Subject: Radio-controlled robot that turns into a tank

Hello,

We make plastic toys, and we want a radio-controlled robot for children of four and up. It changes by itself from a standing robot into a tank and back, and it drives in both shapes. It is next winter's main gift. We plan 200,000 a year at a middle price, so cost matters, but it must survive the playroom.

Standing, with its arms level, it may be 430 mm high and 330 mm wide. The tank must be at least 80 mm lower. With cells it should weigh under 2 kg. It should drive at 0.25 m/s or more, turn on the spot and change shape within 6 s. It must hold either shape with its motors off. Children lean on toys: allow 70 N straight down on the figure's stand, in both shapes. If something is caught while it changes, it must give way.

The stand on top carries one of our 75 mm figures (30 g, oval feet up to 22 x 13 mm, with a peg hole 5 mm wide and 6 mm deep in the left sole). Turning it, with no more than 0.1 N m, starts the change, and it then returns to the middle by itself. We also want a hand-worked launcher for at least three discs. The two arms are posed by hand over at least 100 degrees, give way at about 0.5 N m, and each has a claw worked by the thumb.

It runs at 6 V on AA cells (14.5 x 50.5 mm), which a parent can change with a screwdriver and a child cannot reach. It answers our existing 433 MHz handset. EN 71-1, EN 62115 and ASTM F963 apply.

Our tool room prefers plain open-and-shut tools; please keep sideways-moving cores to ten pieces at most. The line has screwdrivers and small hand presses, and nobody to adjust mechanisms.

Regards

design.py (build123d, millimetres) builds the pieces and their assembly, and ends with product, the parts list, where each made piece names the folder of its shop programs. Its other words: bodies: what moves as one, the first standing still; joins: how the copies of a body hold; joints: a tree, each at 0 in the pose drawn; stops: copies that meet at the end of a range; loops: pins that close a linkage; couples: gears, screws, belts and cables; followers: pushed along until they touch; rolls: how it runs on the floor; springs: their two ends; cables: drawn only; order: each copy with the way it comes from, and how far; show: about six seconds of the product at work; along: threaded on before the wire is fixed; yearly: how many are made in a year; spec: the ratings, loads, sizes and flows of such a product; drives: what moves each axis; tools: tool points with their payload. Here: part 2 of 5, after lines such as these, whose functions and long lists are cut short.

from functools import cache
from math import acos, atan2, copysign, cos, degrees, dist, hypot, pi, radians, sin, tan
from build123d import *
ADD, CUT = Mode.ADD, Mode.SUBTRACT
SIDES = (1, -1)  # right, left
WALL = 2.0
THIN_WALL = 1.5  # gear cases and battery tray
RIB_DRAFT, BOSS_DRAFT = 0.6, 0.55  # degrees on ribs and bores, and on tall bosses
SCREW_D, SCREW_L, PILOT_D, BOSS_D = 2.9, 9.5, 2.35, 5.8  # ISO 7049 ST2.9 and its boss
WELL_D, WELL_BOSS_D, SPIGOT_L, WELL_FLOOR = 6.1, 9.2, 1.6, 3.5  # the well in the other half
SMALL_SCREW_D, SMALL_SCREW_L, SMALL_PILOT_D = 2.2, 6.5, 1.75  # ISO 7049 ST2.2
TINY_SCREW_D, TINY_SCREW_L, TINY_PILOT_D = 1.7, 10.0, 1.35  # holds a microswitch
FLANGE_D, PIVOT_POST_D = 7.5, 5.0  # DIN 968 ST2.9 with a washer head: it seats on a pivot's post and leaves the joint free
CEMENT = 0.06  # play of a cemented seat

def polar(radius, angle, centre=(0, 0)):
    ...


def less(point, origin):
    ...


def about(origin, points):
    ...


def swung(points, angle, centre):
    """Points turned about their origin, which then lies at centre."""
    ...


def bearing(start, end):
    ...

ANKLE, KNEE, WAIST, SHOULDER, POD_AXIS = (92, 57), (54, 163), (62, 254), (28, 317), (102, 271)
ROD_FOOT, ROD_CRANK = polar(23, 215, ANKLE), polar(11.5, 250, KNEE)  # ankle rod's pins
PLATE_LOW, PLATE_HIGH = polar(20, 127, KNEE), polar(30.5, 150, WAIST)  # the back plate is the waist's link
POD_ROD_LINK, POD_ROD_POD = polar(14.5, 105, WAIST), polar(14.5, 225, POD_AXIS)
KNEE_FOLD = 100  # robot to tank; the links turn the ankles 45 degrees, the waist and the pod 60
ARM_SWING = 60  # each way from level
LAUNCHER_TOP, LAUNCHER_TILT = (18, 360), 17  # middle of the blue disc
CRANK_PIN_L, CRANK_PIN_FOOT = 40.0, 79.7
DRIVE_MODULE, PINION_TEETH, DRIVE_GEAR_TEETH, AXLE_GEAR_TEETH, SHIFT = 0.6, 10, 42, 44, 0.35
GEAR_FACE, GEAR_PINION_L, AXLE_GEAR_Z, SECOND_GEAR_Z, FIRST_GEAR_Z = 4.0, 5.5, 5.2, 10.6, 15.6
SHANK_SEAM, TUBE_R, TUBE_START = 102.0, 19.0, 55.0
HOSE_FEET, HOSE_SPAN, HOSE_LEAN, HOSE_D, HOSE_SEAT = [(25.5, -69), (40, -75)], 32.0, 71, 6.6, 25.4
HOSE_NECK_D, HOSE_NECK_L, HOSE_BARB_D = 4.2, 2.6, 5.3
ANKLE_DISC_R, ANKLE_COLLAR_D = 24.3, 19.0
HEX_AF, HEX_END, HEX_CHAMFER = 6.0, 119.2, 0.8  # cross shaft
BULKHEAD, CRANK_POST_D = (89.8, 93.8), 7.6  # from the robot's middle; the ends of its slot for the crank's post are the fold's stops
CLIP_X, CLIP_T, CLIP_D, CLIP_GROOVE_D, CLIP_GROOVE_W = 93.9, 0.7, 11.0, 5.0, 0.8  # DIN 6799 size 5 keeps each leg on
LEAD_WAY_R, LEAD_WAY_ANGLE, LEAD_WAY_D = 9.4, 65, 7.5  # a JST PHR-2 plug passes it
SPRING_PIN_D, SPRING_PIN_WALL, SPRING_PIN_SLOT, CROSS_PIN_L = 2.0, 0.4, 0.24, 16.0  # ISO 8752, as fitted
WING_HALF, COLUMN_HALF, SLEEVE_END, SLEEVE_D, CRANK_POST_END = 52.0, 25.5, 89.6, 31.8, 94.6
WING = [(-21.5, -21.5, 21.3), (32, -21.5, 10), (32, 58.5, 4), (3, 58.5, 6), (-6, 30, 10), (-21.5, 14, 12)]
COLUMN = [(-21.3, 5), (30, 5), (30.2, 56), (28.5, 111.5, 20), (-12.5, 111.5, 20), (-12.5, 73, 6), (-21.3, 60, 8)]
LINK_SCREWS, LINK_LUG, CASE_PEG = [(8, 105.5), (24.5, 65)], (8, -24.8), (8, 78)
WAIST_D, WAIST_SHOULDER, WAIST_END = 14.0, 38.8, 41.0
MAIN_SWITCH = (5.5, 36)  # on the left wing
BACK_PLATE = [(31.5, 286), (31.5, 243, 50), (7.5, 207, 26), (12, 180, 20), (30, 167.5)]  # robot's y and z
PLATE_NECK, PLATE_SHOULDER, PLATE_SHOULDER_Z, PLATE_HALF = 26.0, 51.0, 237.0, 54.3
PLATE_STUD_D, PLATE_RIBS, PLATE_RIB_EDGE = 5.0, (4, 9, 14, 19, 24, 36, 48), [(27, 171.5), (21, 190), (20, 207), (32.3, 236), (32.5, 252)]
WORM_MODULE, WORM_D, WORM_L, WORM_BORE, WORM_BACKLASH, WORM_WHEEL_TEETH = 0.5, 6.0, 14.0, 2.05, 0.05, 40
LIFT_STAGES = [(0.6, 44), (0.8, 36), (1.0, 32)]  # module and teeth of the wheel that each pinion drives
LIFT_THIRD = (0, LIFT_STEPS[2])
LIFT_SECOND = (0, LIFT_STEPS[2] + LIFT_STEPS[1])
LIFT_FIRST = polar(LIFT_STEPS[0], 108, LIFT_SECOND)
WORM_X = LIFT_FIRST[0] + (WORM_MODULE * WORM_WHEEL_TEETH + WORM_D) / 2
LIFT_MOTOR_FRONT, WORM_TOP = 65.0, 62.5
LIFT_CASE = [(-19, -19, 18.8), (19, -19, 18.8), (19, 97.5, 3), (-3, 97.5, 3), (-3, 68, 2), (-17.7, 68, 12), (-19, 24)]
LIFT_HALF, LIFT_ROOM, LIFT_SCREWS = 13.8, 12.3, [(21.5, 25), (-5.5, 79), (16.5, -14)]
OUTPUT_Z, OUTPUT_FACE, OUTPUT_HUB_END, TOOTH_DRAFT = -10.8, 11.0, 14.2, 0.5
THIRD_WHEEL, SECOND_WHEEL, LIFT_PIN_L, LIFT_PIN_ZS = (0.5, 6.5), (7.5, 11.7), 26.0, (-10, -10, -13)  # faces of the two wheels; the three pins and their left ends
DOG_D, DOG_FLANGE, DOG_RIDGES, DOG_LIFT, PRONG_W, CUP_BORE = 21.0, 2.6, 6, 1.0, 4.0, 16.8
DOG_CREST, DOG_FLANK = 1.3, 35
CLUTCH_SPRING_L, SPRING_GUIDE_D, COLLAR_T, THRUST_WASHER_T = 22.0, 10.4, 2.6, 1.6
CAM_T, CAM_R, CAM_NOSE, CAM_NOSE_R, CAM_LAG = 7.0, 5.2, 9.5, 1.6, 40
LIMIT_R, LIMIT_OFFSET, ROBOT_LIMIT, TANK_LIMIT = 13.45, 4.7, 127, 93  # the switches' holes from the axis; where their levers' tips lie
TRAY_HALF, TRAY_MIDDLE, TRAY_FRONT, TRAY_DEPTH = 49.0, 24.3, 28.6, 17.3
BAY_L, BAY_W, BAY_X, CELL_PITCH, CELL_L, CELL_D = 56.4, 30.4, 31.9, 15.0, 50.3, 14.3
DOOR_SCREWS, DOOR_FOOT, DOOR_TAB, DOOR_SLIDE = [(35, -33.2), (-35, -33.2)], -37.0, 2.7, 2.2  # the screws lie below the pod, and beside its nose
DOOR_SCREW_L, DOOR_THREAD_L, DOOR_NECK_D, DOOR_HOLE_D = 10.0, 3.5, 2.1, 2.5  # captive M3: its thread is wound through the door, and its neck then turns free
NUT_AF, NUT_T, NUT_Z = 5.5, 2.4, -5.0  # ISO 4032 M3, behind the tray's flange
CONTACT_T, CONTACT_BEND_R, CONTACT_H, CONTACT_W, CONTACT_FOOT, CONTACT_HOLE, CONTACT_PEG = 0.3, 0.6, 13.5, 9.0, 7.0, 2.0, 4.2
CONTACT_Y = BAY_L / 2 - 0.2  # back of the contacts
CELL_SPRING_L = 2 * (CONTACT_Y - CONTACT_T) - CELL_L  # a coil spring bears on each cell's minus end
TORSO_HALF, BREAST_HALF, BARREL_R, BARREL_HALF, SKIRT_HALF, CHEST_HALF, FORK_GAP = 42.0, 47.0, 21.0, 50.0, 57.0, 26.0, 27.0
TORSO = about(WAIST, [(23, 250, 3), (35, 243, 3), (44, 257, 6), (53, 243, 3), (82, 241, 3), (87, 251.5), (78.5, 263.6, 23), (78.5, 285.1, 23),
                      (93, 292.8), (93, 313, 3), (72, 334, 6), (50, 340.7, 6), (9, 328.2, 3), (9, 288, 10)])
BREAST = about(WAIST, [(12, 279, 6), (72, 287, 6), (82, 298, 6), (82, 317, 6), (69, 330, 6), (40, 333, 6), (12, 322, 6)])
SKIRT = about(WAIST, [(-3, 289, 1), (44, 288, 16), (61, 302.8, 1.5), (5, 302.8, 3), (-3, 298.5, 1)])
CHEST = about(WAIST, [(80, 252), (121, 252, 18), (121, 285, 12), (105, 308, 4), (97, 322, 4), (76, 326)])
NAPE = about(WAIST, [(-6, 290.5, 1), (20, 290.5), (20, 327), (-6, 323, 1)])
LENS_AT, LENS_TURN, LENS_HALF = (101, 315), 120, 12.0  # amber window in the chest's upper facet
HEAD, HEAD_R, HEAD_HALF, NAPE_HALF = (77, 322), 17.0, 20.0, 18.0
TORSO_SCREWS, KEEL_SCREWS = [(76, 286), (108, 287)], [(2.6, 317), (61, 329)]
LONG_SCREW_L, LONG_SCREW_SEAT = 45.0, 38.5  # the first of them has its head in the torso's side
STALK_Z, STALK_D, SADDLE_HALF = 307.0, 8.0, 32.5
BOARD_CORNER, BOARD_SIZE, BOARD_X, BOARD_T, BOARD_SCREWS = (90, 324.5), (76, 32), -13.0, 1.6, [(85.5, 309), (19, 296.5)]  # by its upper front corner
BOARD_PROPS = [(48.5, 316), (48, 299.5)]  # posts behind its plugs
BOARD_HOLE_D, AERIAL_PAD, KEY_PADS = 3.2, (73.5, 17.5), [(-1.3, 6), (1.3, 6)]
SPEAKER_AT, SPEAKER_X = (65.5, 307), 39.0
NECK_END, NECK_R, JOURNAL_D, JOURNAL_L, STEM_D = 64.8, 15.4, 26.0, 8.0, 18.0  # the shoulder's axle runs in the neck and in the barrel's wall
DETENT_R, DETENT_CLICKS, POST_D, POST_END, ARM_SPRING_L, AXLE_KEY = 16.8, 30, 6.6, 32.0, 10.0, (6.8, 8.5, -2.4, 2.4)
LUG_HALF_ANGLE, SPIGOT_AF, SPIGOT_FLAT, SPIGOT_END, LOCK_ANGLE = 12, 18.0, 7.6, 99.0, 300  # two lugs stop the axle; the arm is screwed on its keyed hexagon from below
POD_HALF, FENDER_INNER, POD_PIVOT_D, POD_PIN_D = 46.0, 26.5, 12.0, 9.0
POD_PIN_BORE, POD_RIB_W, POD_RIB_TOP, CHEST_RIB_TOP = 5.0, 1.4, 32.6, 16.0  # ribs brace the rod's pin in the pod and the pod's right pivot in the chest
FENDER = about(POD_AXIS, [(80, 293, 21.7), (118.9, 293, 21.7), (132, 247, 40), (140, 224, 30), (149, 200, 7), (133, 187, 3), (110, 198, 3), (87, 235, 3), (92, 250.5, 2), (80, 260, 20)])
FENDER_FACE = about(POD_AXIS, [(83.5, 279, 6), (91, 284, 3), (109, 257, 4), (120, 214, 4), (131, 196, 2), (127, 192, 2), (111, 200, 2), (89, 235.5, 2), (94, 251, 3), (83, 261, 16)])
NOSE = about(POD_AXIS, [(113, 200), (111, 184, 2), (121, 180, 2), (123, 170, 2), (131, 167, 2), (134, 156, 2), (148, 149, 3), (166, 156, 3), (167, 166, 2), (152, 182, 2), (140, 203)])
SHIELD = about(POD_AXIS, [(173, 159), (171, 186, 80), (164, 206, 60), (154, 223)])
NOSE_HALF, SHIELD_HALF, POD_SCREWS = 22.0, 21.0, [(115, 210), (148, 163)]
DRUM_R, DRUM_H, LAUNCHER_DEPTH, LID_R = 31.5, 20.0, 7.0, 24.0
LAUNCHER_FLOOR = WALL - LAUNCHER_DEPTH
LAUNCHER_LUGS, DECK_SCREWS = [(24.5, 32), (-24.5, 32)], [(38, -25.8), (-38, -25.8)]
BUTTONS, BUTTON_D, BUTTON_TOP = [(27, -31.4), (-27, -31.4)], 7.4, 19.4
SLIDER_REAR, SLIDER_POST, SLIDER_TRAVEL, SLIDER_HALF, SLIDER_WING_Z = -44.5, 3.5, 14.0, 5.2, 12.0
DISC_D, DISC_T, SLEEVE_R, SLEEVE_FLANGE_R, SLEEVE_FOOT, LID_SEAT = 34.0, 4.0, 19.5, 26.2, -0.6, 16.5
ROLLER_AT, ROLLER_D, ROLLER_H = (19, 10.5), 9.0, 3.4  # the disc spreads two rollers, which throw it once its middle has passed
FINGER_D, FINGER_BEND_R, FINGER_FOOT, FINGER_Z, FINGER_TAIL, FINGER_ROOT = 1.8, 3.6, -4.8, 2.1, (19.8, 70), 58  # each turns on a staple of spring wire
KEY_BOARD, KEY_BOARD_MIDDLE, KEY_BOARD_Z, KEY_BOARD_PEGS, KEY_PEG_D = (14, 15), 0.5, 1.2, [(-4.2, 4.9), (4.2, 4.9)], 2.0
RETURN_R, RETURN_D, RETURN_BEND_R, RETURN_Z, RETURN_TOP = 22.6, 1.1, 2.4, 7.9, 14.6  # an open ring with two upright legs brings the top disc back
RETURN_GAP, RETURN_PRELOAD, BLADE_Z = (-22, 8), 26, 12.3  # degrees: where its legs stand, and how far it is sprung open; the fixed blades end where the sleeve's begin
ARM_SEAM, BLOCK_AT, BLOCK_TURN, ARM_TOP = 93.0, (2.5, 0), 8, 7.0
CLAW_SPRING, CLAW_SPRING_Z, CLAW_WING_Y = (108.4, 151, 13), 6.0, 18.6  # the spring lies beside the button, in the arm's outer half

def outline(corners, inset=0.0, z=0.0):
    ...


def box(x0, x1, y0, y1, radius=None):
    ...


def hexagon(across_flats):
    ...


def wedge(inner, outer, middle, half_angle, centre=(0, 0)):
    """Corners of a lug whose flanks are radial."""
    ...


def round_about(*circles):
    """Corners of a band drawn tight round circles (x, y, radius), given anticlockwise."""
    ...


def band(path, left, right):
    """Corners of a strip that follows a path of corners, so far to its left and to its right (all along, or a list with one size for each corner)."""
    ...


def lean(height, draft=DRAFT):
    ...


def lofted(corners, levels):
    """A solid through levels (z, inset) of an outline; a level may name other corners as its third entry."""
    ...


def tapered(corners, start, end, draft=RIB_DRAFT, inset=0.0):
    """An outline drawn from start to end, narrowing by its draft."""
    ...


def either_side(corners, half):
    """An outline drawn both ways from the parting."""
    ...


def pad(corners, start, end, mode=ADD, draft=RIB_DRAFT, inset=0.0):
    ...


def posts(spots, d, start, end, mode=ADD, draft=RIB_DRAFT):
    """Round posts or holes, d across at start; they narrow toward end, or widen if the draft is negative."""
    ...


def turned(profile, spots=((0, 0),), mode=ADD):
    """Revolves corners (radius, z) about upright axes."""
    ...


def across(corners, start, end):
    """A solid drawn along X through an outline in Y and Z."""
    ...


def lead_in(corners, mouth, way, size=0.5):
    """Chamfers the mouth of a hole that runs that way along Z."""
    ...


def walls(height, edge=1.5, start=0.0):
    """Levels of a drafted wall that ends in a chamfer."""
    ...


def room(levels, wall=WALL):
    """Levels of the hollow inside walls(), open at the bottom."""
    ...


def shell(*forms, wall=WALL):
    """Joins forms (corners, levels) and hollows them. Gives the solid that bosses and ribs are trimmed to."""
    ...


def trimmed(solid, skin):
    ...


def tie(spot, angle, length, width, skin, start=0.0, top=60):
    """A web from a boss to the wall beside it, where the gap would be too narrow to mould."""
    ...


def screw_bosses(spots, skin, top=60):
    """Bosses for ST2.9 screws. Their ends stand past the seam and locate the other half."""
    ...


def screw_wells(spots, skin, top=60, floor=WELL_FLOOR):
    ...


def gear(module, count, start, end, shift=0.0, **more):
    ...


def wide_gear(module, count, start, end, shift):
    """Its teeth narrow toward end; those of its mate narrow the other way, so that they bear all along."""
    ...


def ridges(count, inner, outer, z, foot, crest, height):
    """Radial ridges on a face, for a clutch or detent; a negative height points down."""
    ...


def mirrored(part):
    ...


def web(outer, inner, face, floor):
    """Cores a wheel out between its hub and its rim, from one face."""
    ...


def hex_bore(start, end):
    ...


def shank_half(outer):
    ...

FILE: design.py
@cache
def make_right_shank_outer():
    return shank_half(True)


@cache
def make_left_shank_inner():
    return shank_half(False)


def make_left_shank_outer():
    return mirrored(make_right_shank_outer())


def make_right_shank_inner():
    return mirrored(make_left_shank_inner())


def make_ankle_disc():
    r, seat = ANKLE_DISC_R, (ANKLE_COLLAR_D + CEMENT) / 2
    with BuildPart() as disc:
        turned([(r, 0), (r - 0.1, 2), (r - 2, 4.8, 3), (18.8, 6), (18.4, 7.2), (16, 7.8), (13.7, 7.8), (13.4, 5.3), (0, 5.3),
                (0, 3.6), (seat, 3.6), (seat, 0.4), (seat + 0.4, 0), (seat + 1.8, 0), (seat + 2, 3.6), (15, 3.6), (15.2, 4.8), (18, 4.2), (r - 2.4, 2.4), (r - 2, 0)])
        posts([polar(8.6, 45 * k) for k in range(8)], 3.4, 5, 6.9, draft=8)
        posts([(0, 0)], 7.4, 5, 7.4, draft=8)
        posts([(0, 0)], 6.4, 3.5, 4.9, CUT, 25)  # over the ankle screw's head
        revolve(Plane.XZ * outline([(r - 1.2, 0.3), (r - 0.05, 0.3), (r - 0.15, -2), (r - 1.15, -2)]), -Axis.Z, 180)  # skirt round the shank's end
    return disc.part


def make_hose():
    """A ribbed half ring in the XY plane, with a collar and a barbed plug at each end that points to -Y."""
    r, ribs = HOSE_SPAN / 2, 20
    with BuildPart() as hose:
        revolve(Plane.XZ * outline([(r, 0, HOSE_D / 2 - 0.7)]), Axis.Z, 180)
        rib = Solid.revolve(outline([(0, -0.95), (HOSE_D / 2 - 0.9, -0.95), (HOSE_D / 2, -0.4), (HOSE_D / 2, 0.4), (HOSE_D / 2 - 0.9, 0.95), (0, 0.95)]), 360, Axis.Y)
        add([Rot(0, 0, 180 * (k + 0.5) / ribs) * Pos(r, 0) * rib for k in range(1, ribs - 1)])
        collar, neck, barb = HOSE_D / 2 + 0.7, HOSE_NECK_D / 2, HOSE_BARB_D / 2
        plug = Solid.revolve(outline([(0, 2.4), (collar - 0.5, 2.4), (collar, 1.8), (collar, 0), (neck, 0), (neck, -HOSE_NECK_L), (barb, -HOSE_NECK_L), (barb, -HOSE_NECK_L - 0.5), (1.6, -5.2), (0, -5.2)]), 360, Axis.Y)
        add([Pos(side * r, 0) * plug for side in SIDES])
    return hose.part


# ================================================================ central link
def link_half(right):
    waist, crank = less(WAIST, KNEE), less(ROD_CRANK, KNEE)
    bay = (TRAY_MIDDLE - BAY_L / 2, TRAY_MIDDLE + BAY_L / 2)
    with BuildPart() as half:
        skin = shell((WING, walls(WING_HALF)), (COLUMN, walls(COLUMN_HALF)))
        r = SLEEVE_D / 2  # the sleeve carries the shank, and the ankle rod's crank pin on its end
        turned([(0, WING_HALF - 1), (r + 0.02, WING_HALF - 1), (r - 0.04, TUBE_START + 2), (r - 0.5, SLEEVE_END - 0.6), (r - 1.1, SLEEVE_END), (0, SLEEVE_END)])
        posts([(0, 0)], SLEEVE_D - 2 * WALL, WING_HALF - 3, SLEEVE_END - WALL, CUT)
        posts([(0, 0)], 10.6, SLEEVE_END - 1, SLEEVE_END - 6)
        posts([(0, 0)], 7.1, SLEEVE_END + 1, SLEEVE_END - 7, CUT, -RIB_DRAFT)
        turned([(0, CRANK_PIN_FOOT - 1.6), (CRANK_POST_D / 2 - 0.15, CRANK_PIN_FOOT - 1.6), (CRANK_POST_D / 2 - 0.05, SLEEVE_END - 0.8), (0, SLEEVE_END - 0.8)], [crank])
        posts([crank], CRANK_POST_D, SLEEVE_END - 0.8, CRANK_POST_END)
        posts([crank], 4.08, CRANK_POST_END + 1, CRANK_PIN_FOOT, CUT, 0)  # the shank's cap keeps the pin in
        lead_in([(*crank, 2.04)], CRANK_POST_END, -1, 0.3)
        posts([polar(LEAD_WAY_R, LEAD_WAY_ANGLE)], LEAD_WAY_D, SLEEVE_END - 7, SLEEVE_END + 1, CUT, 0)  # for the wheel motor's lead
        pad(box(TRAY_FRONT - 3, 40, TRAY_MIDDLE + DOOR_FOOT - DOOR_SLIDE - 0.7, bay[1] + 0.2), -1, TRAY_HALF - 1.3, CUT)  # battery door's opening
        back = TRAY_FRONT - TRAY_DEPTH - 0.1
        pad(box(back - 1.6, back, 13, 56.5), WING_HALF - 1.5, 42)
        pad(box(15, 26.9, bay[0] - 3.2, bay[0] - 1.6), WING_HALF - 1.5, 42)
        pad(box(19, 23, bay[1] + 1.6, 56.5), WING_HALF - 1.5, 42)
        behind = TRAY_FRONT + WALL - DOOR_SCREW_L - 0.2  # a rib just past the door screw's tip keeps its nut in the tray
        pad(box(behind - 1.6, behind, WING[0][1] + 1.5, bay[0] - 2), WING_HALF - 1.5, DOOR_SCREWS[0][0] - NUT_AF + 1)
        pad(box(-7, 1, 100, 115), -1, 6, CUT)  # for the loom
        posts([waist], WAIST_D, COLUMN_HALF - 1, WAIST_SHOULDER)
        posts([waist], WAIST_D - 3.6, COLUMN_HALF - 3, WAIST_SHOULDER - WALL, CUT)
        posts([waist], 5.6, WAIST_SHOULDER - 1, 31)
        posts([waist], PIVOT_POST_D, WAIST_SHOULDER - 1, WAIST_END)
        posts([waist], PILOT_D, WAIST_END, 30, CUT)
        posts([CASE_PEG], 4.2, COLUMN_HALF - 1.5, LIFT_HALF + 0.1)
        lug = round_about((*LINK_LUG, 4.1), (LINK_LUG[0] + 8, WING[0][1] + 0.8, 0.8), (LINK_LUG[0] - 8, WING[0][1] + 0.8, 0.8))  # with a gusset to each side
        pad(lug, 0, 9.6 if right else 6.5)
        if right:
            for spot, angle in zip(LINK_SCREWS, (90, 0)):
                tie(spot, angle, 4.8, 4.6, skin, top=COLUMN_HALF - 1.6)
            screw_bosses(LINK_SCREWS, skin)
            posts([LINK_LUG], PILOT_D, 0, 8.2, CUT)
            posts([less(POD_ROD_LINK, KNEE)], POD_PIN_D + 0.1, COLUMN_HALF - 1, 32)
            posts([less(POD_ROD_LINK, KNEE)], POD_PIN_BORE, 33, COLUMN_HALF + 0.5, CUT)
        else:
            screw_wells(LINK_SCREWS, skin)
            posts([LINK_LUG], WELL_D, WALL, 7, CUT, -RIB_DRAFT)
            posts([LINK_LUG], SCREW_D + 0.2, -1, 3, CUT, 0)
            x, y = MAIN_SWITCH
            for hand in (1, -1):
                pad(box(x - 3, x + 3, y + hand * 6.4, y + hand * 7.9), WING_HALF - 1.5, 43)
            pad(box(x - 2, x + 2, y - 4.5, y + 4.5), WING_HALF + 1, WING_HALF - 3, CUT)
    return half.part


def make_right_link_shell():
    return link_half(True)


def make_left_link_shell():
    return mirrored(link_half(False))


def switch_holes(radius, angle, offset, hand=1):
    """The screw's and the peg's hole of a microswitch whose lever's tip looks at the origin from that angle."""
    return [polar(side * SUB_MICROSWITCH_LEVER_PITCH / 2 - offset, angle + hand * 90, polar(radius, angle)) for side in SIDES]


def limit_switch_holes():
    return [switch_holes(LIMIT_R, angle, LIMIT_OFFSET, hand) for angle, hand in ((ROBOT_LIMIT, -1), (TANK_LIMIT, 1))]


def lift_case_half(right):
    pins = [LIFT_FIRST, LIFT_SECOND, LIFT_THIRD]
    with BuildPart() as half:
        pad(LIFT_CASE, 0, LIFT_HALF)
        posts(LIFT_SCREWS, 6.4, 0, 6 if right else 1.6)
        pad(LIFT_CASE, -1, LIFT_ROOM, CUT, inset=THIN_WALL)
        posts(LIFT_SCREWS[2:], 4.6, 0, 6 if right else 1.6)
        posts(LIFT_SCREWS, SMALL_PILOT_D + 0.05 if right else SMALL_SCREW_D + 0.3, -1, 7, CUT)
        pad(box(-2, 18, LIFT_MOTOR_FRONT - 1.7, LIFT_MOTOR_FRONT - 0.05), LIFT_ROOM + 0.5, 0)  # the motor's front seats on this rib
        add(Solid.make_cylinder(4.1, 4, Plane((WORM_X, LIFT_MOTOR_FRONT - 3, 0), z_dir=(0, 1, 0))), mode=CUT)
        pad(box(-2.5, WORM_X - 2, LIFT_MOTOR_FRONT - 3, LIFT_MOTOR_FRONT + 0.5), -1, 3.2, CUT)
        pad(box(WORM_X - 4.3, WORM_X + 4.3, 95, 99), -1, 9.6, CUT)  # for the motor's terminals
        posts([CASE_PEG], 7.2, LIFT_HALF - 0.5, LIFT_HALF + 3.5)
        posts([CASE_PEG], 4.3, LIFT_HALF + 4, LIFT_HALF, CUT)
        for pin, d, end in zip(pins, (5, 5, 6), (SECOND_WHEEL[1] + 0.4, SECOND_WHEEL[1] + 0.2, THIRD_WHEEL[1] + 0.2) if right else (2.7, 0.2, 0.4 - OUTPUT_Z)):
            posts([pin], d, LIFT_ROOM + 0.5, end)
        if right:
            posts(pins[:2], 5.4, LIFT_HALF - 0.5, LIFT_PIN_ZS[0] + LIFT_PIN_L + 1.3)
        for pin, d, z in zip(pins, (2, 2, 3), LIFT_PIN_ZS):
            posts([pin], d + 0.04, (z + LIFT_PIN_L if right else -z) + 0.1, 0, CUT, -RIB_DRAFT)
        if not right:
            posts([(0, 0)], 26, LIFT_ROOM + 0.5, 0.15 - OUTPUT_Z)  # thrust ring for the output gear
        posts([(0, 0)], 11.55 if right else DOG_D + 0.3, 10, LIFT_HALF + 1, CUT, 0)  # bearings of the output gear and the clutch
        if right:
            screwed, pegged = zip(*limit_switch_holes())
            posts(pegged, 1.95, LIFT_HALF - 0.5, LIFT_HALF + 4.5)
            posts(screwed, 4, LIFT_ROOM + 0.5, 8)
            posts(screwed, TINY_PILOT_D, LIFT_HALF + 1, 7, CUT, 0)
    return half.part


def make_right_lift_case():
    return lift_case_half(True)


def make_left_lift_case():
    return mirrored(lift_case_half(False))


def make_worm():
    """Single start, right-handed."""
    lead, tip, root = pi * WORM_MODULE, WORM_D / 2 + WORM_MODULE, WORM_D / 2 - 1.25 * WORM_MODULE
    gap = lambda radius: lead / 4 + WORM_BACKLASH / 2 + (radius - WORM_D / 2) * tan(radians(20))
    with BuildPart() as worm:
        Cylinder(tip, WORM_L, align=(Align.CENTER, Align.CENTER, Align.MIN))
        section = Plane.XZ * outline([(root, -gap(root)), (tip + 0.1, -gap(tip + 0.1)), (tip + 0.1, gap(tip + 0.1)), (root, gap(root))])
        groove = Solid.sweep(section, Wire([Edge.make_helix(lead, lead, WORM_D / 2)]), is_frenet=True)
        for k in range(-1, int(WORM_L / lead) + 2):
            add(Pos(0, 0, k * lead) * groove, mode=CUT)
        posts([(0, 0)], WORM_BORE, -1, WORM_L + 1, CUT, 0)
    return worm.part


def make_worm_wheel():
    with BuildPart() as wheel:
        gear(WORM_MODULE, WORM_WHEEL_TEETH, -2.5, 2.5, backlash=0.15)
        web(7.8, 2.7, -2.5, 0.4)
        top = SECOND_WHEEL[1] + 0.2
        posts([(0, 0)], 7.8, 2.5, top - GEAR_PINION_L)
        gear(LIFT_STAGES[0][0], PINION_TEETH, top - GEAR_PINION_L, top, SHIFT)
        posts([(0, 0)], 2.08, top, -2.5, CUT, -RIB_DRAFT)
    return wheel.part


def make_second_lift_gear():
    low, high = SECOND_WHEEL
    with BuildPart() as wheel:
        gear(*LIFT_STAGES[0], low, high, -SHIFT)
        web(10.6, 2.8, high, low + 2)
        gear(LIFT_STAGES[1][0], PINION_TEETH, 0, low, SHIFT)
        posts([(0, 0)], 2.08, 0, high, CUT, -RIB_DRAFT)
    return wheel.part


def make_third_lift_gear():
    low, high = THIRD_WHEEL
    with BuildPart() as wheel:
        gear(*LIFT_STAGES[1], low, high, -SHIFT)
        web(11.2, 3.6, high, low + 2.4)
        wide_gear(LIFT_STAGES[2][0], PINION_TEETH, low, OUTPUT_Z - 0.2, SHIFT)
        posts([(0, 0)], 3.08, OUTPUT_Z - 0.2, high, CUT, -RIB_DRAFT)
    return wheel.part


def dog_ridges(inner, outer, z, height, play=0.0):
    foot = DOG_CREST + 2 * DOG_LIFT / tan(radians(DOG_FLANK)) + play
    return ridges(DOG_RIDGES, inner, outer, z, foot, foot - 2 * height / tan(radians(DOG_FLANK)), height)


def make_output_gear():
    """It turns freely on the cross shaft; grooves in its face drive the clutch dog."""
    with BuildPart() as wheel:
        wide_gear(*LIFT_STAGES[2], OUTPUT_Z, OUTPUT_Z + OUTPUT_FACE, -SHIFT)
        web(12.2, 5.9, OUTPUT_Z + OUTPUT_FACE, OUTPUT_Z + 3.4)
        posts([(0, 0)], 11.8, OUTPUT_Z + 2, OUTPUT_HUB_END)
        posts([(0, 0)], 7.7, OUTPUT_Z - 1, OUTPUT_HUB_END + 1, CUT)
        add(dog_ridges(5.2, 11, OUTPUT_Z, DOG_LIFT + 0.2, 0.1), mode=CUT)
    return wheel.part


def prongs(start, end, play=0.0):
    """They stand between the dog's ridges, as far out as can be, so that it slides on them under load."""
    prong = tapered(box(CUP_BORE / 2 - 0.3, DOG_D, -PRONG_W / 2, PRONG_W / 2), start, end, inset=-play)
    return [Rot(0, 0, 360 * (k + 0.5) / DOG_RIDGES) * prong for k in range(DOG_RIDGES)]


def make_clutch_dog():
    with BuildPart() as dog:
        posts([(0, 0)], DOG_D, 0, -DOG_FLANGE)
        add(prongs(-DOG_FLANGE - 1, 0.1, 0.15), mode=CUT)
        posts([(0, 0)], SPRING_GUIDE_D, -1, -6)
        add(dog_ridges(5.5, 10, 0, DOG_LIFT))
        posts([(0, 0)], 7.3, 0.1, -7, CUT)
    return dog.part


def make_spring_collar():
    """A cup round the clutch spring. Its prongs take the dog's torque to the cross shaft."""
    rim, tips = COLLAR_T + CLUTCH_SPRING_L - DOG_LIFT - 0.4, COLLAR_T + CLUTCH_SPRING_L + DOG_FLANGE - 0.3
    with BuildPart() as collar:
        posts([(0, 0)], DOG_D + 2 * lean(tips, RIB_DRAFT), 0, tips)
        add(tapered([(0, 0, DOG_D)], rim, tips + 1).cut(*prongs(rim - 0.1, tips + 2)).solids(), mode=CUT)
        posts([(0, 0)], CUP_BORE, tips + 0.1, COLLAR_T, CUT)
        posts([(0, 0)], SPRING_GUIDE_D, 1, 13)
        hex_bore(-1, 14)
    return collar.part


def make_limit_cam():
    """Each switch closes about 3 degrees before its stop; the controller then slows the motor, and cuts it when the stop raises its current.

    The cam fits its shaft any way round. The lift is run to the robot's switch before the legs go on, standing.
    """
    with BuildPart() as cam:
        posts([(0, 0)], 2 * CAM_R, 0, CAM_T)
        for angle in (ROBOT_LIMIT + CAM_LAG, TANK_LIMIT - KNEE_FOLD - CAM_LAG):
            pad(round_about((*polar(3.4, angle - 30), 1), (*polar(CAM_NOSE - CAM_NOSE_R, angle), CAM_NOSE_R), (*polar(3.4, angle + 30), 1)), 0, CAM_T)
        hex_bore(-1, CAM_T + 1)
    return cam.part


COLLAR_Z = OUTPUT_Z - DOG_FLANGE - CLUTCH_SPRING_L - COLLAR_T
THRUST_WASHERS = (COLLAR_Z - THRUST_WASHER_T, OUTPUT_HUB_END + CAM_T)
CROSS_PINS = (THRUST_WASHERS[0] - SPRING_PIN_D / 2, THRUST_WASHERS[1] + THRUST_WASHER_T + SPRING_PIN_D / 2)


def make_cross_shaft():
    corner, groove = HEX_AF / 2 / cos(pi / 6), CLIP_GROOVE_D / 2
    with BuildPart() as shaft:
        extrude(outline(hexagon(HEX_AF)), HEX_END, both=True)
        for side in SIDES:
            turned([(corner - HEX_CHAMFER - 1, side * (HEX_END + 1)), (corner + 1, side * (HEX_END - HEX_CHAMFER - 1)), (corner + 1, side * (HEX_END + 1))], mode=CUT)
            turned(box(groove, corner + 1, side * (CLIP_X + CLIP_T - CLIP_GROOVE_W), side * (CLIP_X + CLIP_T)), mode=CUT)
        with Locations(*[Location((0, 0, z), (90, 0, 0)) for z in CROSS_PINS]):
            Cylinder(SPRING_PIN_D / 2, 10, mode=CUT)
    return shaft.part


def coil(outer, wire, length):
    with BuildPart() as spring:
        Cylinder(outer / 2, length, align=(Align.CENTER, Align.CENTER, Align.MIN))
        Hole(outer / 2 - wire)
    return spring.part


# outside diameter, wire and fitted length; free length and active coils
SPRINGS = {"clutch": (14.8, 2.0, CLUTCH_SPRING_L, 31, 5), "detent": (11.8, 1.2, ARM_SPRING_L, 13.2, 3), "claw": (6.6, 0.6, CLAW_SPRING[1] - CLAW_SPRING[0], 57, 24),
           "slider": (3.7, 0.3, 21.8, 27, 17), "cell": (5.5, 0.45, CELL_SPRING_L, 10.5, 4)}


def make_clutch_spring():
    return coil(*SPRINGS["clutch"][:3])


def make_detent_spring():
    return coil(*SPRINGS["detent"][:3])


def make_claw_spring():
    return coil(*SPRINGS["claw"][:3])


def make_slider_spring():
    return coil(*SPRINGS["slider"][:3])


def make_cell_spring():
    return coil(*SPRINGS["cell"][:3])


# ---------------------------------------------------------------- battery bay: X across, Y along the cells, Z toward the door
TRAY_FLOOR = THIN_WALL - TRAY_DEPTH
CELL_XS = [side * BAY_X + hand * CELL_PITCH / 2 for side in SIDES for hand in SIDES]
CELL_Z = TRAY_FLOOR + 1.3 + CELL_D / 2
CELL_ENDS = 2 * SIDES  # the way that each cell's plus end points
LEAD_HOLES = [(x - copysign(3, x), CONTACT_Y - CONTACT_PEG) for x in CELL_XS]


def make_battery_tray():
    half_l = BAY_L / 2 + THIN_WALL
    with BuildPart() as tray:
        pad(box(-TRAY_HALF + 1, TRAY_HALF - 1, DOOR_FOOT - DOOR_SLIDE + 0.8, half_l - 0.5), 0, -THIN_WALL)
        for side in SIDES:
            bay = box(side * BAY_X - BAY_W / 2, side * BAY_X + BAY_W / 2, -BAY_L / 2, BAY_L / 2, 0.6)
            pad(bay, 0, -TRAY_DEPTH, inset=-THIN_WALL)
            scoop = box(side * 10.5, side * (BAY_X - BAY_W / 2 + 1), -8, 8, 2)  # for a fingertip
            pad(scoop, 0, -7.5, inset=-THIN_WALL)
            pad(bay, 1, TRAY_FLOOR, CUT)
            pad(box(side * 10.5, side * BAY_X, -8, 8, 2), 1, THIN_WALL - 7.5, CUT)
            for y in (-14, 14):  # the cells lie on these ribs, on either side of the posts
                pad(box(side * BAY_X - BAY_W / 2 - 0.3, side * BAY_X + BAY_W / 2 + 0.3, y - 0.7, y + 0.7), TRAY_FLOOR - 0.3, TRAY_FLOOR + 1.3)
                pad(box(side * BAY_X - 1.4, side * BAY_X + 1.4, y - 0.7, y + 0.7), TRAY_FLOOR + 1, TRAY_FLOOR + 3.4)
        posts([(x, end * (CONTACT_Y - CONTACT_PEG)) for x in CELL_XS for end in SIDES], CONTACT_HOLE + 0.1, TRAY_FLOOR - 0.3, TRAY_FLOOR + 1.2, draft=0)
        posts(LEAD_HOLES, 2.4, TRAY_FLOOR + 0.1, -TRAY_DEPTH - 1, CUT, 0)  # the leads are soldered through these
        for x, y in DOOR_SCREWS:
            pad(box(x - 4.6, x + 4.6, y - DOOR_SLIDE - 3, y + 4.2, 2.5), -1, NUT_Z - NUT_T - 0.3)
            pad([(x + dx, y + dy) for dx, dy in hexagon(NUT_AF - 0.06)], NUT_Z, NUT_Z - NUT_T - 1, CUT, 0)
            pad(box(x - 1.75, x + 1.75, y - DOOR_SLIDE - 1.75, y + 1.75, 1.7), 0.1, -DOOR_THREAD_L - 0.2, CUT)  # the undone screw slides with the door in this
            posts([(x, y)], 3.2, 0, NUT_Z - 1, CUT, 0)
        back, middle = WING_HALF - WALL - SLIDE_SWITCH_H - 0.1, MAIN_SWITCH[1] - TRAY_MIDDLE
        pad(box(back - 2.4, back, middle - 5, middle + 5), 0.5 - TRAY_DEPTH, MAIN_SWITCH[0] - TRAY_FRONT + 1.4)  # backs the main switch
    return tray.part


def make_battery_door():
    """Two tabs slide up behind the link's wall."""
    top = BAY_L / 2 - 0.5
    with BuildPart() as door:
        pad(box(1.6 - TRAY_HALF, TRAY_HALF - 1.6, DOOR_FOOT, top, 1), 0, WALL, draft=2)
        for side in SIDES:
            pad(box(side * 2, side * 10, top - 1, top + DOOR_TAB), 0, 1.1, draft=2)
            pad(box(side * BAY_X - 13, side * BAY_X + 13, -0.7, 0.7), 0.3, CELL_Z + CELL_D / 2 + 0.1)  # holds the cells down
        posts(DOOR_SCREWS, DOOR_HOLE_D, -1, 3, CUT, 0)
    return door.part


def contact(cells):
    """An angle of strip whose back stands on Y = 0 and whose foot points to +Y, with a hole for a peg under each cell."""
    t, r = CONTACT_T, CONTACT_BEND_R
    with BuildPart() as strip:
        add(across(band([(CONTACT_FOOT, t / 2), (t / 2, t / 2, r + t / 2), (t / 2, CONTACT_H)], t / 2, t / 2), min(cells) - CONTACT_W / 2, max(cells) + CONTACT_W / 2))
        posts([(x, CONTACT_PEG) for x in cells], CONTACT_HOLE, -1, 1, CUT, 0)
    return strip.part


def make_end_contact():
    return contact([0])


def make_bridge_contact():
    return contact([-CELL_PITCH / 2, CELL_PITCH / 2])

def make_back_plate():
    """X across, Y up from its lower studs, Z to the rear."""
    side_view = lambda points: [(z - PLATE_LOW[1], PLATE_LOW[0] - y, *r) for y, z, *r in points]
    path, (high,) = side_view(BACK_PLATE), side_view([PLATE_HIGH])
    shoulder, top = PLATE_SHOULDER_Z - PLATE_LOW[1], path[0][0]
    edge = [(PLATE_HALF + 0.4, -20), (PLATE_HALF + 0.4, 28, 60), (PLATE_SHOULDER, shoulder, 6), (PLATE_NECK, shoulder + 0.5, 4), (PLATE_NECK, top - 0.5, 2)]
    back_view = edge + [(-x, *rest) for x, *rest in edge[::-1]]
    r = PLATE_STUD_D / 2
    stud = lambda side, root, tip, y, z: Pos(0, y, z) * Solid.revolve(outline([(side * x, v) for x, v in ((root, 0), (root, r), (tip - 0.8, r), (tip, r - 0.8), (tip, 0))]), 360, Axis.X)
    with BuildPart() as plate:
        add(across(band(path, WALL, 0), -60, 60))
        cheek = side_view([(10, 207), (12.6, 182, 17), (29.6, 169), (39, 174.6), (45.9, 177.2, 2.8), (42.5, 184.5, 4), (19, 203)])
        for side in SIDES:  # side cheeks, drafted on both faces
            plan = [(side * (PLATE_HALF - 1.8), -6), (side * 60, -6), (side * 60, 40), (side * (PLATE_HALF - 2.25), 40)]
            add(across(cheek, -60, 60) & Solid.extrude(Plane.XZ * outline(plan, z=-40), (0, -70, 0)))
        rib = across(side_view([*PLATE_RIB_EDGE, (0, 254), (0, 170)]), -60, 60) & across(band(path, 16, -1), -50, 50)
        add([rib & tapered(box(side * x - 0.8, side * x + 0.8, -20, 80), 40, 5) for x in PLATE_RIBS for side in SIDES])
        add(across(side_view([(9.9, 202.4), (19, 202.5), (19, 204.1), (9.9, 204.2)]), 1 - PLATE_HALF, PLATE_HALF - 1))  # a cross rib leads the cheeks' load into the ribs
        add(lofted(back_view, [(-6, lean(6, RIB_DRAFT)), (0, 0), (40, lean(40, RIB_DRAFT))]), mode=Mode.INTERSECT)
        lug = [(high[0] - 5.3, 9.6), (high[0] - 3, high[1] - 2.9, 1.5), (high[0] + 3, high[1] - 2.9, 1.5), (high[0] + 5.3, 9.6)]
        add([across(lug, PLATE_NECK - 3.4, PLATE_NECK), across(lug, -PLATE_NECK, 3.4 - PLATE_NECK)])
        add([stud(side, *sizes) for side in SIDES for sizes in ((PLATE_HALF - 1, 61, 0, 0), (24, 33, *high))])
        marks = [box(-16, 16, 41, 43), box(-7, -5, 43, 84), box(5, 7, 43, 84), box(-11, 11, 58, 60), box(-11, 11, 74, 76), box(-1, 1, 47, 56), box(-1, 1, 62, 72),
                 box(-17, 17, 12, 14), box(-17, -15, 14, 28), box(15, 17, 14, 28), box(-17, 17, 28, 30)]
        marks += [[(side * 24, 24), (side * 45, 24), (side * 41, 31), (side * 24, 31)] for side in SIDES]
        add((Solid.fuse(*[tapered(mark, 45, 0, 0) for mark in marks]) & across(band(path, 0.6, 1), -50, 50)).solids(), mode=CUT)  # circuit pattern, sunk in the face
    return plate.part


# ================================================================ torso, about the waist
def on_launcher(along, up):
    """A point of the launcher's side view, in the robot's y and z."""
    return polar(up - DRUM_H, LAUNCHER_TILT + 90, polar(along, LAUNCHER_TILT, LAUNCHER_TOP))


KEEL_HOLES = swung(about(on_launcher(0, 0), KEEL_SCREWS), -LAUNCHER_TILT, (0, 0))


def torso_half(right):
    shoulder, pod, stud = about(WAIST, [SHOULDER, POD_AXIS, PLATE_HIGH])
    view = lambda *points: about(WAIST, points)
    steps = [(0, 0), (34, 0.6), (34.3, 1), (39, 1.1), (39.3, 1.5), (44, 1.6), (44.3, 2), (54, 2.2), (SKIRT_HALF, 3.6)]
    bevel = Plane((83 - WAIST[0], 300 - WAIST[1], TORSO_HALF), x_dir=(0.2, -1, 0), z_dir=(1, 0.2, 0.9))  # the louvred corner of the breast
    corner = lambda sunk: Solid.make_box(60, 50, 30, bevel.offset(-sunk)).moved(Pos(bevel.x_dir * -48 + bevel.y_dir * -25))
    forms = [(BREAST, walls(BREAST_HALF, 4.5, TORSO_HALF - 1)), ([(*shoulder, BARREL_R)], walls(BARREL_HALF, 2)), (CHEST, walls(CHEST_HALF, 2.5)), (NAPE, walls(NAPE_HALF)),
             ([(*less(HEAD, WAIST), HEAD_R)], walls(HEAD_HALF, 7))]
    with BuildPart() as half:
        add([lofted(TORSO, walls(TORSO_HALF)), lofted(*forms[0])])
        add(corner(0), mode=CUT)
        add([lofted(*form) for form in forms[1:]] + [lofted(SKIRT, [(z, inset - 0.6) for z, inset in steps])])
        skin = Pos(0, 0, -0.8) * half.part
        add((lofted(TORSO, room(walls(TORSO_HALF))) + lofted(BREAST, room(forms[0][1])) - corner(WALL)).solids(), mode=CUT)
        for corners, levels in forms[1:]:
            add(lofted(corners, room(levels)), mode=CUT)
        add(lofted(SKIRT, [(-1, 1.5), (SKIRT_HALF - WALL, 3.4)]), mode=CUT)
        for k in range(4):
            louvre = tapered(band(view((85.5 + 2 * k, 296 + 0.6 * k), (80 + 2.6 * k, 315 - 1.5 * k)), 0.45, 0.45), 25, 50, -RIB_DRAFT)
            add(louvre & corner(0.7), mode=CUT)
        pad(view((1, 230), (92, 230), (92, 251.5), (84.5, 251.5), (84.5, 292.2), (1, 292.2)), -1, FORK_GAP, CUT)  # the link and the back plate swing here
        pad(view((73, 255), (88, 255), (80.5, 274), (73, 274)), CHEST_HALF + 0.05, 32.4, CUT)  # and the pod's rod here
        seat = -LAUNCHER_DEPTH - 0.4
        pad(view(*[on_launcher(*p) for p in [(-28, 10), (-28, seat), (-17, seat), (-17, -12), (11, -12), (11, seat), (30, seat), (30, 10)]]), -1, SADDLE_HALF, CUT)
        for along, up in KEEL_HOLES:  # for the launcher's two tabs
            pad(view(*[on_launcher(*p) for p in box(along - 4.9, along + 4.9, up, 5)]), -1, 2.6, CUT)
        pad(view(*swung(box(-3.3, 3.3, -2, 4), LENS_TURN, LENS_AT)), -1, LENS_HALF + 0.1, CUT)
        posts([(0, 0)], WAIST_D + 4, TORSO_HALF - 1.5, 33)
        posts([(0, 0)], WAIST_D + 0.15, WAIST_SHOULDER + 0.1, 32, CUT, -RIB_DRAFT)
        lead_in([(0, 0, WAIST_D / 2 + 0.15)], 33, 1)
        posts([(0, 0)], PIVOT_POST_D + 0.3, 38, TORSO_HALF + 1, CUT, 0)
        posts([(0, 0)], FLANGE_D + 0.5, WAIST_END - 0.15, TORSO_HALF + 1, CUT, -5)
        trimmed(tapered([(*stud, 4.3)], PLATE_NECK + 0.5, 50, -RIB_DRAFT), skin)
        posts([stud], PLATE_STUD_D + 0.35, PLATE_NECK, 39.5, CUT)
        posts([pod], POD_PIVOT_D, CHEST_HALF - 1, 39)
        if right:  # this pivot takes the rod's pull
            posts([pod], POD_PIVOT_D, CHEST_HALF - 1, CHEST_RIB_TOP)
            for turn, length in ((-25, 18), (25, 17.8), (180, 16.8)):
                tie(pod, bearing(POD_ROD_LINK, POD_ROD_POD) + turn, length, POD_RIB_W, skin, CHEST_RIB_TOP, CHEST_HALF)
        posts([pod], POD_PIVOT_D - 3.6, CHEST_RIB_TOP - 1 if right else CHEST_HALF - 3, 37, CUT)
        posts([shoulder], 2 * NECK_R, NECK_END, BARREL_HALF - 1, draft=-RIB_DRAFT)
        pad(view(*box(SHOULDER[0] - 5.5, SHOULDER[0] + 5.5, 300, 304)), BARREL_HALF - 1, SKIRT_HALF - 1.5)  # ties the neck to the skirt
        posts([shoulder], JOURNAL_D + 0.3, NECK_END + 0.1, BARREL_HALF + 0.5, CUT)
        lead_in([(*shoulder, JOURNAL_D / 2 + 0.15)], NECK_END, -1)
        for middle in (LOCK_ANGLE - 90, LOCK_ANGLE + 90):  # stops for the axle's lugs
            pad(wedge(STEM_D / 2 + 0.75, NECK_R - 0.8, middle, 90 - ARM_SWING - LUG_HALF_ANGLE, shoulder), BARREL_HALF, NECK_END - JOURNAL_L - 0.1)
        posts([shoulder], STEM_D + 0.1, 46, BARREL_HALF + 1, CUT, 0)
        socket = [(-7, 0), (-7, 6.4), (-5.2, 5.8), (-5.15, STALK_D / 2 + 0.1), (-4.05, STALK_D / 2 + 0.1), (-4, 5.5), (-2.4, 5.5), (-2.35, 0)]
        revolve(outline(view(*[(y, STALK_Z + r) for y, r in socket])), Axis((0, STALK_Z - WAIST[1], 0), (1, 0, 0)), mode=CUT)
        pad(view(*box(-2.65, -0.85, STALK_Z - 5, STALK_Z - 2)), NAPE_HALF - 1.5, 0)
        spots = view(*TORSO_SCREWS, *KEEL_SCREWS)
        tie((0, -6), 270, 4.6, 9, skin, 33.05, TORSO_HALF - 1)
        if right:
            tie(spots[2], 90, 6.2, 7.8, skin, top=NAPE_HALF - 1.2)
            tie(spots[3], 73, 6.6, 8.4, skin, 2.8, TORSO_HALF - 1.2)
            screw_wells(spots[:1], skin, floor=LONG_SCREW_SEAT)
            screw_wells(spots[1:], skin)
        else:
            tie(spots[0], -20, 5, 4.2, skin, FORK_GAP + 0.05, TORSO_HALF - 1.2)
            tie(spots[3], 73, 7, 2.4, skin, 2.8, TORSO_HALF - 1.2)
            screw_bosses(spots, skin)
            for x, y in view(*BOARD_SCREWS):  # the board lies near the seam, where its plugs are in reach until the right shell goes on
                trimmed(tapered([(x, y, BOSS_D / 2)], -BOARD_X, 60, -BOSS_DRAFT), skin)
                posts([(x, y)], PILOT_D, -BOARD_X, 22 - BOARD_X, CUT)
            for x, y in view(*BOARD_PROPS):
                trimmed(tapered([(x, y, 1.7)], -BOARD_X, 60, -BOSS_DRAFT), skin)
            x, y = less(SPEAKER_AT, WAIST)
            trimmed(tapered([(x, y, 14.6)], SPEAKER_X, 60, -RIB_DRAFT) - tapered([(x, y, 12.4)], SPEAKER_X - 1, 60), skin)  # baffle
            posts([(x - 2, y + 3)] + [polar(ring * 3.6, 360 * k / (6 * ring), (x - 2, y + 3)) for ring in (1, 2) for k in range(6 * ring)], 2, 43, 50, CUT, 0)
        add([Pos(*shoulder) * ridge for ridge in ridges(DETENT_CLICKS, 13, DETENT_R + 0.1, BARREL_HALF - WALL, 2.1, 0.4, 0.75)], mode=CUT)
    return half.part


def make_right_torso_shell():
    return torso_half(True)


def make_left_torso_shell():
    return mirrored(torso_half(False))


def make_stalk():
    """The grey cap over the aerial's tip."""
    r = STALK_D / 2
    with BuildPart() as stalk:
        turned([(r + 1.4, 0), (r + 1.35, 1.4), (r, 1.4), (r - 0.1, 9, 3.3), (0, 9.2), (0, 7.6), (r - 1.6, 7.5, 1.8), (r - 1.5, 0)])
    return stalk.part


def make_chest_lens():
    """X along the facet that it sits in, Y inward."""
    half = [(2, 1.2), (2, 3.6), (4.4, 3.6), (4.4, 2.3), (3.2, 2.3), (3.2, -0.1), (5, -0.1), (4, -2, 1)]
    with BuildPart() as lens:
        add(either_side(half + [(-x, *rest) for x, *rest in half[::-1]], LENS_HALF))
    return lens.part


def make_main_board():
    with BuildPart() as board:
        Box(*BOARD_SIZE, BOARD_T, align=Align.MIN)
        posts(BOARD_HOLES, BOARD_HOLE_D, -1, 3, CUT, 0)
    return board.part


BOARD_HOLES = [(BOARD_CORNER[0] - y, BOARD_CORNER[1] - z) for y, z in BOARD_SCREWS]  # its parts face the robot's right


def spigot():
    """A hexagon with one flat set in, so that the arm goes on one way only."""
    half, run = SPIGOT_AF / 2, tan(radians(30))
    upper = [(half, half * run), (0, 2 * half * run), (-SPIGOT_FLAT, (2 * half - SPIGOT_FLAT) * run)]
    return upper + [(x, -y) for x, y in upper[::-1]]


def axle_keys():
    return [swung(box(*AXLE_KEY), angle, (0, 0)) for angle in (90, 270)]


def make_shoulder_axle():
    """Z runs outward from the robot's middle, and X toward the arm's screw."""
    shoulder, inside, stem, r = NECK_END + 0.2, BARREL_HALF - WALL + 0.3, STEM_D / 2, JOURNAL_D / 2
    skirt, slope = shoulder - JOURNAL_L, lambda height: lean(height, RIB_DRAFT)
    with BuildPart() as axle:
        turned([(0, shoulder), (r, shoulder), (r - slope(JOURNAL_L), skirt + 0.4), (r - 0.5, skirt), (r - 1.9, skirt), (r - 2, shoulder - WALL), (stem, shoulder - WALL),
                (stem - slope(shoulder - WALL - inside) + 0.04, inside), (0, inside)])
        for middle in (0, 180):
            pad(wedge(stem - 1, r - 0.45, middle, LUG_HALF_ANGLE), shoulder - 1, BARREL_HALF + 0.55, inset=-slope(shoulder - skirt + 2))
        add(lofted(spigot(), [(shoulder, 0), (SPIGOT_END - 0.8, slope(SPIGOT_END - 0.8 - shoulder)), (SPIGOT_END, 1.1)]))
        pad(box(-5.4, 5.4, -6.9, 6.9, 5), SPIGOT_END + 1, inside + WALL, CUT)
        for key in axle_keys():
            pad(key, inside + 0.5, inside - 3.7)
        posts([(0, 0)], POST_D, inside + 0.5, POST_END)
        posts([(0, 0)], PILOT_D, POST_END, inside + WALL + 1, CUT)
        add(Solid.make_cylinder(SMALL_PILOT_D / 2, SPIGOT_AF, Plane((0, 0, ARM_SEAM), z_dir=(1, 0, 0))), mode=CUT)
    return axle.part


def make_detent_ring():
    """Its ridges click in the grooves inside the torso's shoulder. Its sleeve meets the washer before the spring is solid."""
    with BuildPart() as ring:
        posts([(0, 0)], 2 * DETENT_R, 0, -2.6)
        posts([(0, 0)], 13, -1, -6)
        add(ridges(6, 13.2, DETENT_R - 0.3, 0, 2, 0.4, 0.7))
        posts([(0, 0)], 9, -5, POST_END + 1.1 + WALL - BARREL_HALF)
        posts([(0, 0)], POST_D + 0.5, 0.1, -16, CUT)
        for key in axle_keys():
            pad(key, 1, -4, CUT, 0, -0.1)
    return ring.part


# ================================================================ chest pod, about its pivot
def pod_half(right):
    view = lambda *points: about(POD_AXIS, points)
    pin = less(POD_ROD_POD, POD_AXIS)
    with BuildPart() as half:
        skin = shell((FENDER, [(0, 0), (34, lean(34)), (POD_HALF, lean(34), FENDER_FACE)]), (NOSE, walls(NOSE_HALF, 3)))
        pad(view((70, 236), (120, 236), (139, 201), (160, 201), (160, 300), (70, 300)), -1, FENDER_INNER, CUT)  # the cockpit lies open between the fenders
        seat = band(view((88.5, 234.9), (119.4, 234.9), (138.4, 199.9), (146.6, 199.9)), 0.9, 0.9)
        trimmed(tapered(seat, 0, POD_HALF, -RIB_DRAFT, 0.2), skin)
        pad([(0, 0), polar(30, 118), polar(40, 172), polar(30, 242)], FENDER_INNER - 1, 32.3, CUT)  # for the rod
        add(tapered(band([(28.5, -41.7), (40, -44.7)], 0.55, 0.55), 34.3, POD_HALF, -5) - Pos(0, 0, 0.1) * skin, mode=CUT)  # seam across the fender's edge
        shield = tapered(band(SHIELD, 2.4, 0), 0, SHIELD_HALF)
        crest = Solid.extrude(Plane.YZ * outline([(-50, -1), (-53, 6), (-60, 13), (-68, SHIELD_HALF + 1), (-20, SHIELD_HALF + 1), (-20, -1)]), (90, 0, 0))
        add(shield - crest)
        pad(view((165, 159), (172.4, 160.5), (172, 163.5), (165, 162)), 0, NOSE_HALF - 5)
        for lamp in view((152, 150.4), (163, 154.6)):
            posts([lamp], 4.2, 0, NOSE_HALF - 4)
        trimmed(tapered([(0, 0, POD_PIVOT_D / 2 + 2)], 33, POD_HALF, -RIB_DRAFT), skin)
        posts([(0, 0)], POD_PIVOT_D + 0.2, 32, 39.2, CUT)
        posts([(-2, -1.4)], 5, 39, 42.4, CUT)  # cores the boss
        if right:
            trimmed(tapered([(*pin, POD_PIN_D / 2 - 0.05)], FENDER_INNER + 0.2, POD_HALF, -RIB_DRAFT), skin)
            for angle, length, width in ((45, 7.3, 4.4), (225, 6.6, 5.4), (135, 14.2, POD_RIB_W), (305, 31, POD_RIB_W), (345, 38, POD_RIB_W)):  # to the pivot's boss and the fender's walls
                tie(pin, angle, length, width, skin, POD_RIB_TOP, POD_HALF)
            posts([pin], POD_PIN_BORE, FENDER_INNER, POD_HALF - WALL, CUT)
            screw_bosses(view(*POD_SCREWS), skin)
        else:
            screw_wells(view(*POD_SCREWS), skin)
    return half.part


def make_right_pod_shell():
    return pod_half(True)


def make_left_pod_shell():
    return mirrored(pod_half(False))


def make_pod_rod():
    """Its origin is the eye on the central link."""
    far = less(POD_ROD_POD, POD_ROD_LINK)
    with BuildPart() as rod:
        pad(band([(0, 0), far], 2.6, 2.6), 0, 4.4)
        posts([(0, 0), far], POD_PIN_D + 4.2, 0, 5.4)
        posts([(0, 0), far], POD_PIN_D + 0.2, -1, 6, CUT, 0)
        for eye in ((0, 0), far):
            lead_in([(*eye, POD_PIN_D / 2 + 0.1)], 0, 1, 0.7)
            lead_in([(*eye, POD_PIN_D / 2 + 0.1)], 5.4, -1, 0.7)
    return rod.part


# ================================================================ launcher
KEY_PEGS = [(x + dx, y + dy) for x, y in BUTTONS for dx, dy in KEY_BOARD_PEGS]
SLIDER_SLOT = box(-SLIDER_HALF - 0.15, SLIDER_HALF + 0.15, SLIDER_REAR - 0.05, SLIDER_REAR + SLIDER_POST + SLIDER_TRAVEL + 0.05)
GLAZING_Z = 11.0
DISCS, DISC_DISH = 4, 1.2
STACK_TOP = LAUNCHER_FLOOR + DISCS * DISC_T - DISC_DISH + 0.1


def launcher_lugs(height):
    """They lean inward, so that they have draft on both sides of the barrel's wall."""
    for x, y in LAUNCHER_LUGS:
        add(lofted(None, [(0, 0, [(x, y, 4.6)]), (height, lean(height, 0.6), [(x - copysign(lean(height, 2), x), y, 4.6)])]))


def blades(inner, outer):
    """The two blades that hold the return spring's legs apart; a heel keeps each leg from sliding inward."""
    face, heel = RETURN_D / 2, RETURN_R - RETURN_D / 2 - 0.15
    blade = [(inner, -face), (heel, -face), (heel, face), (outer, face), (outer, face + 1.5), (inner, face + 1.5)]
    return [swung([(x, way * y) for x, y in blade], angle, (0, 0)) for angle, way in zip(RETURN_GAP, (1, -1))]


def finger_x(y):
    (x0, y0), (x1, y1) = ROLLER_AT, FINGER_TAIL
    return x0 + (x1 - x0) * (y - y0) / (y1 - y0)
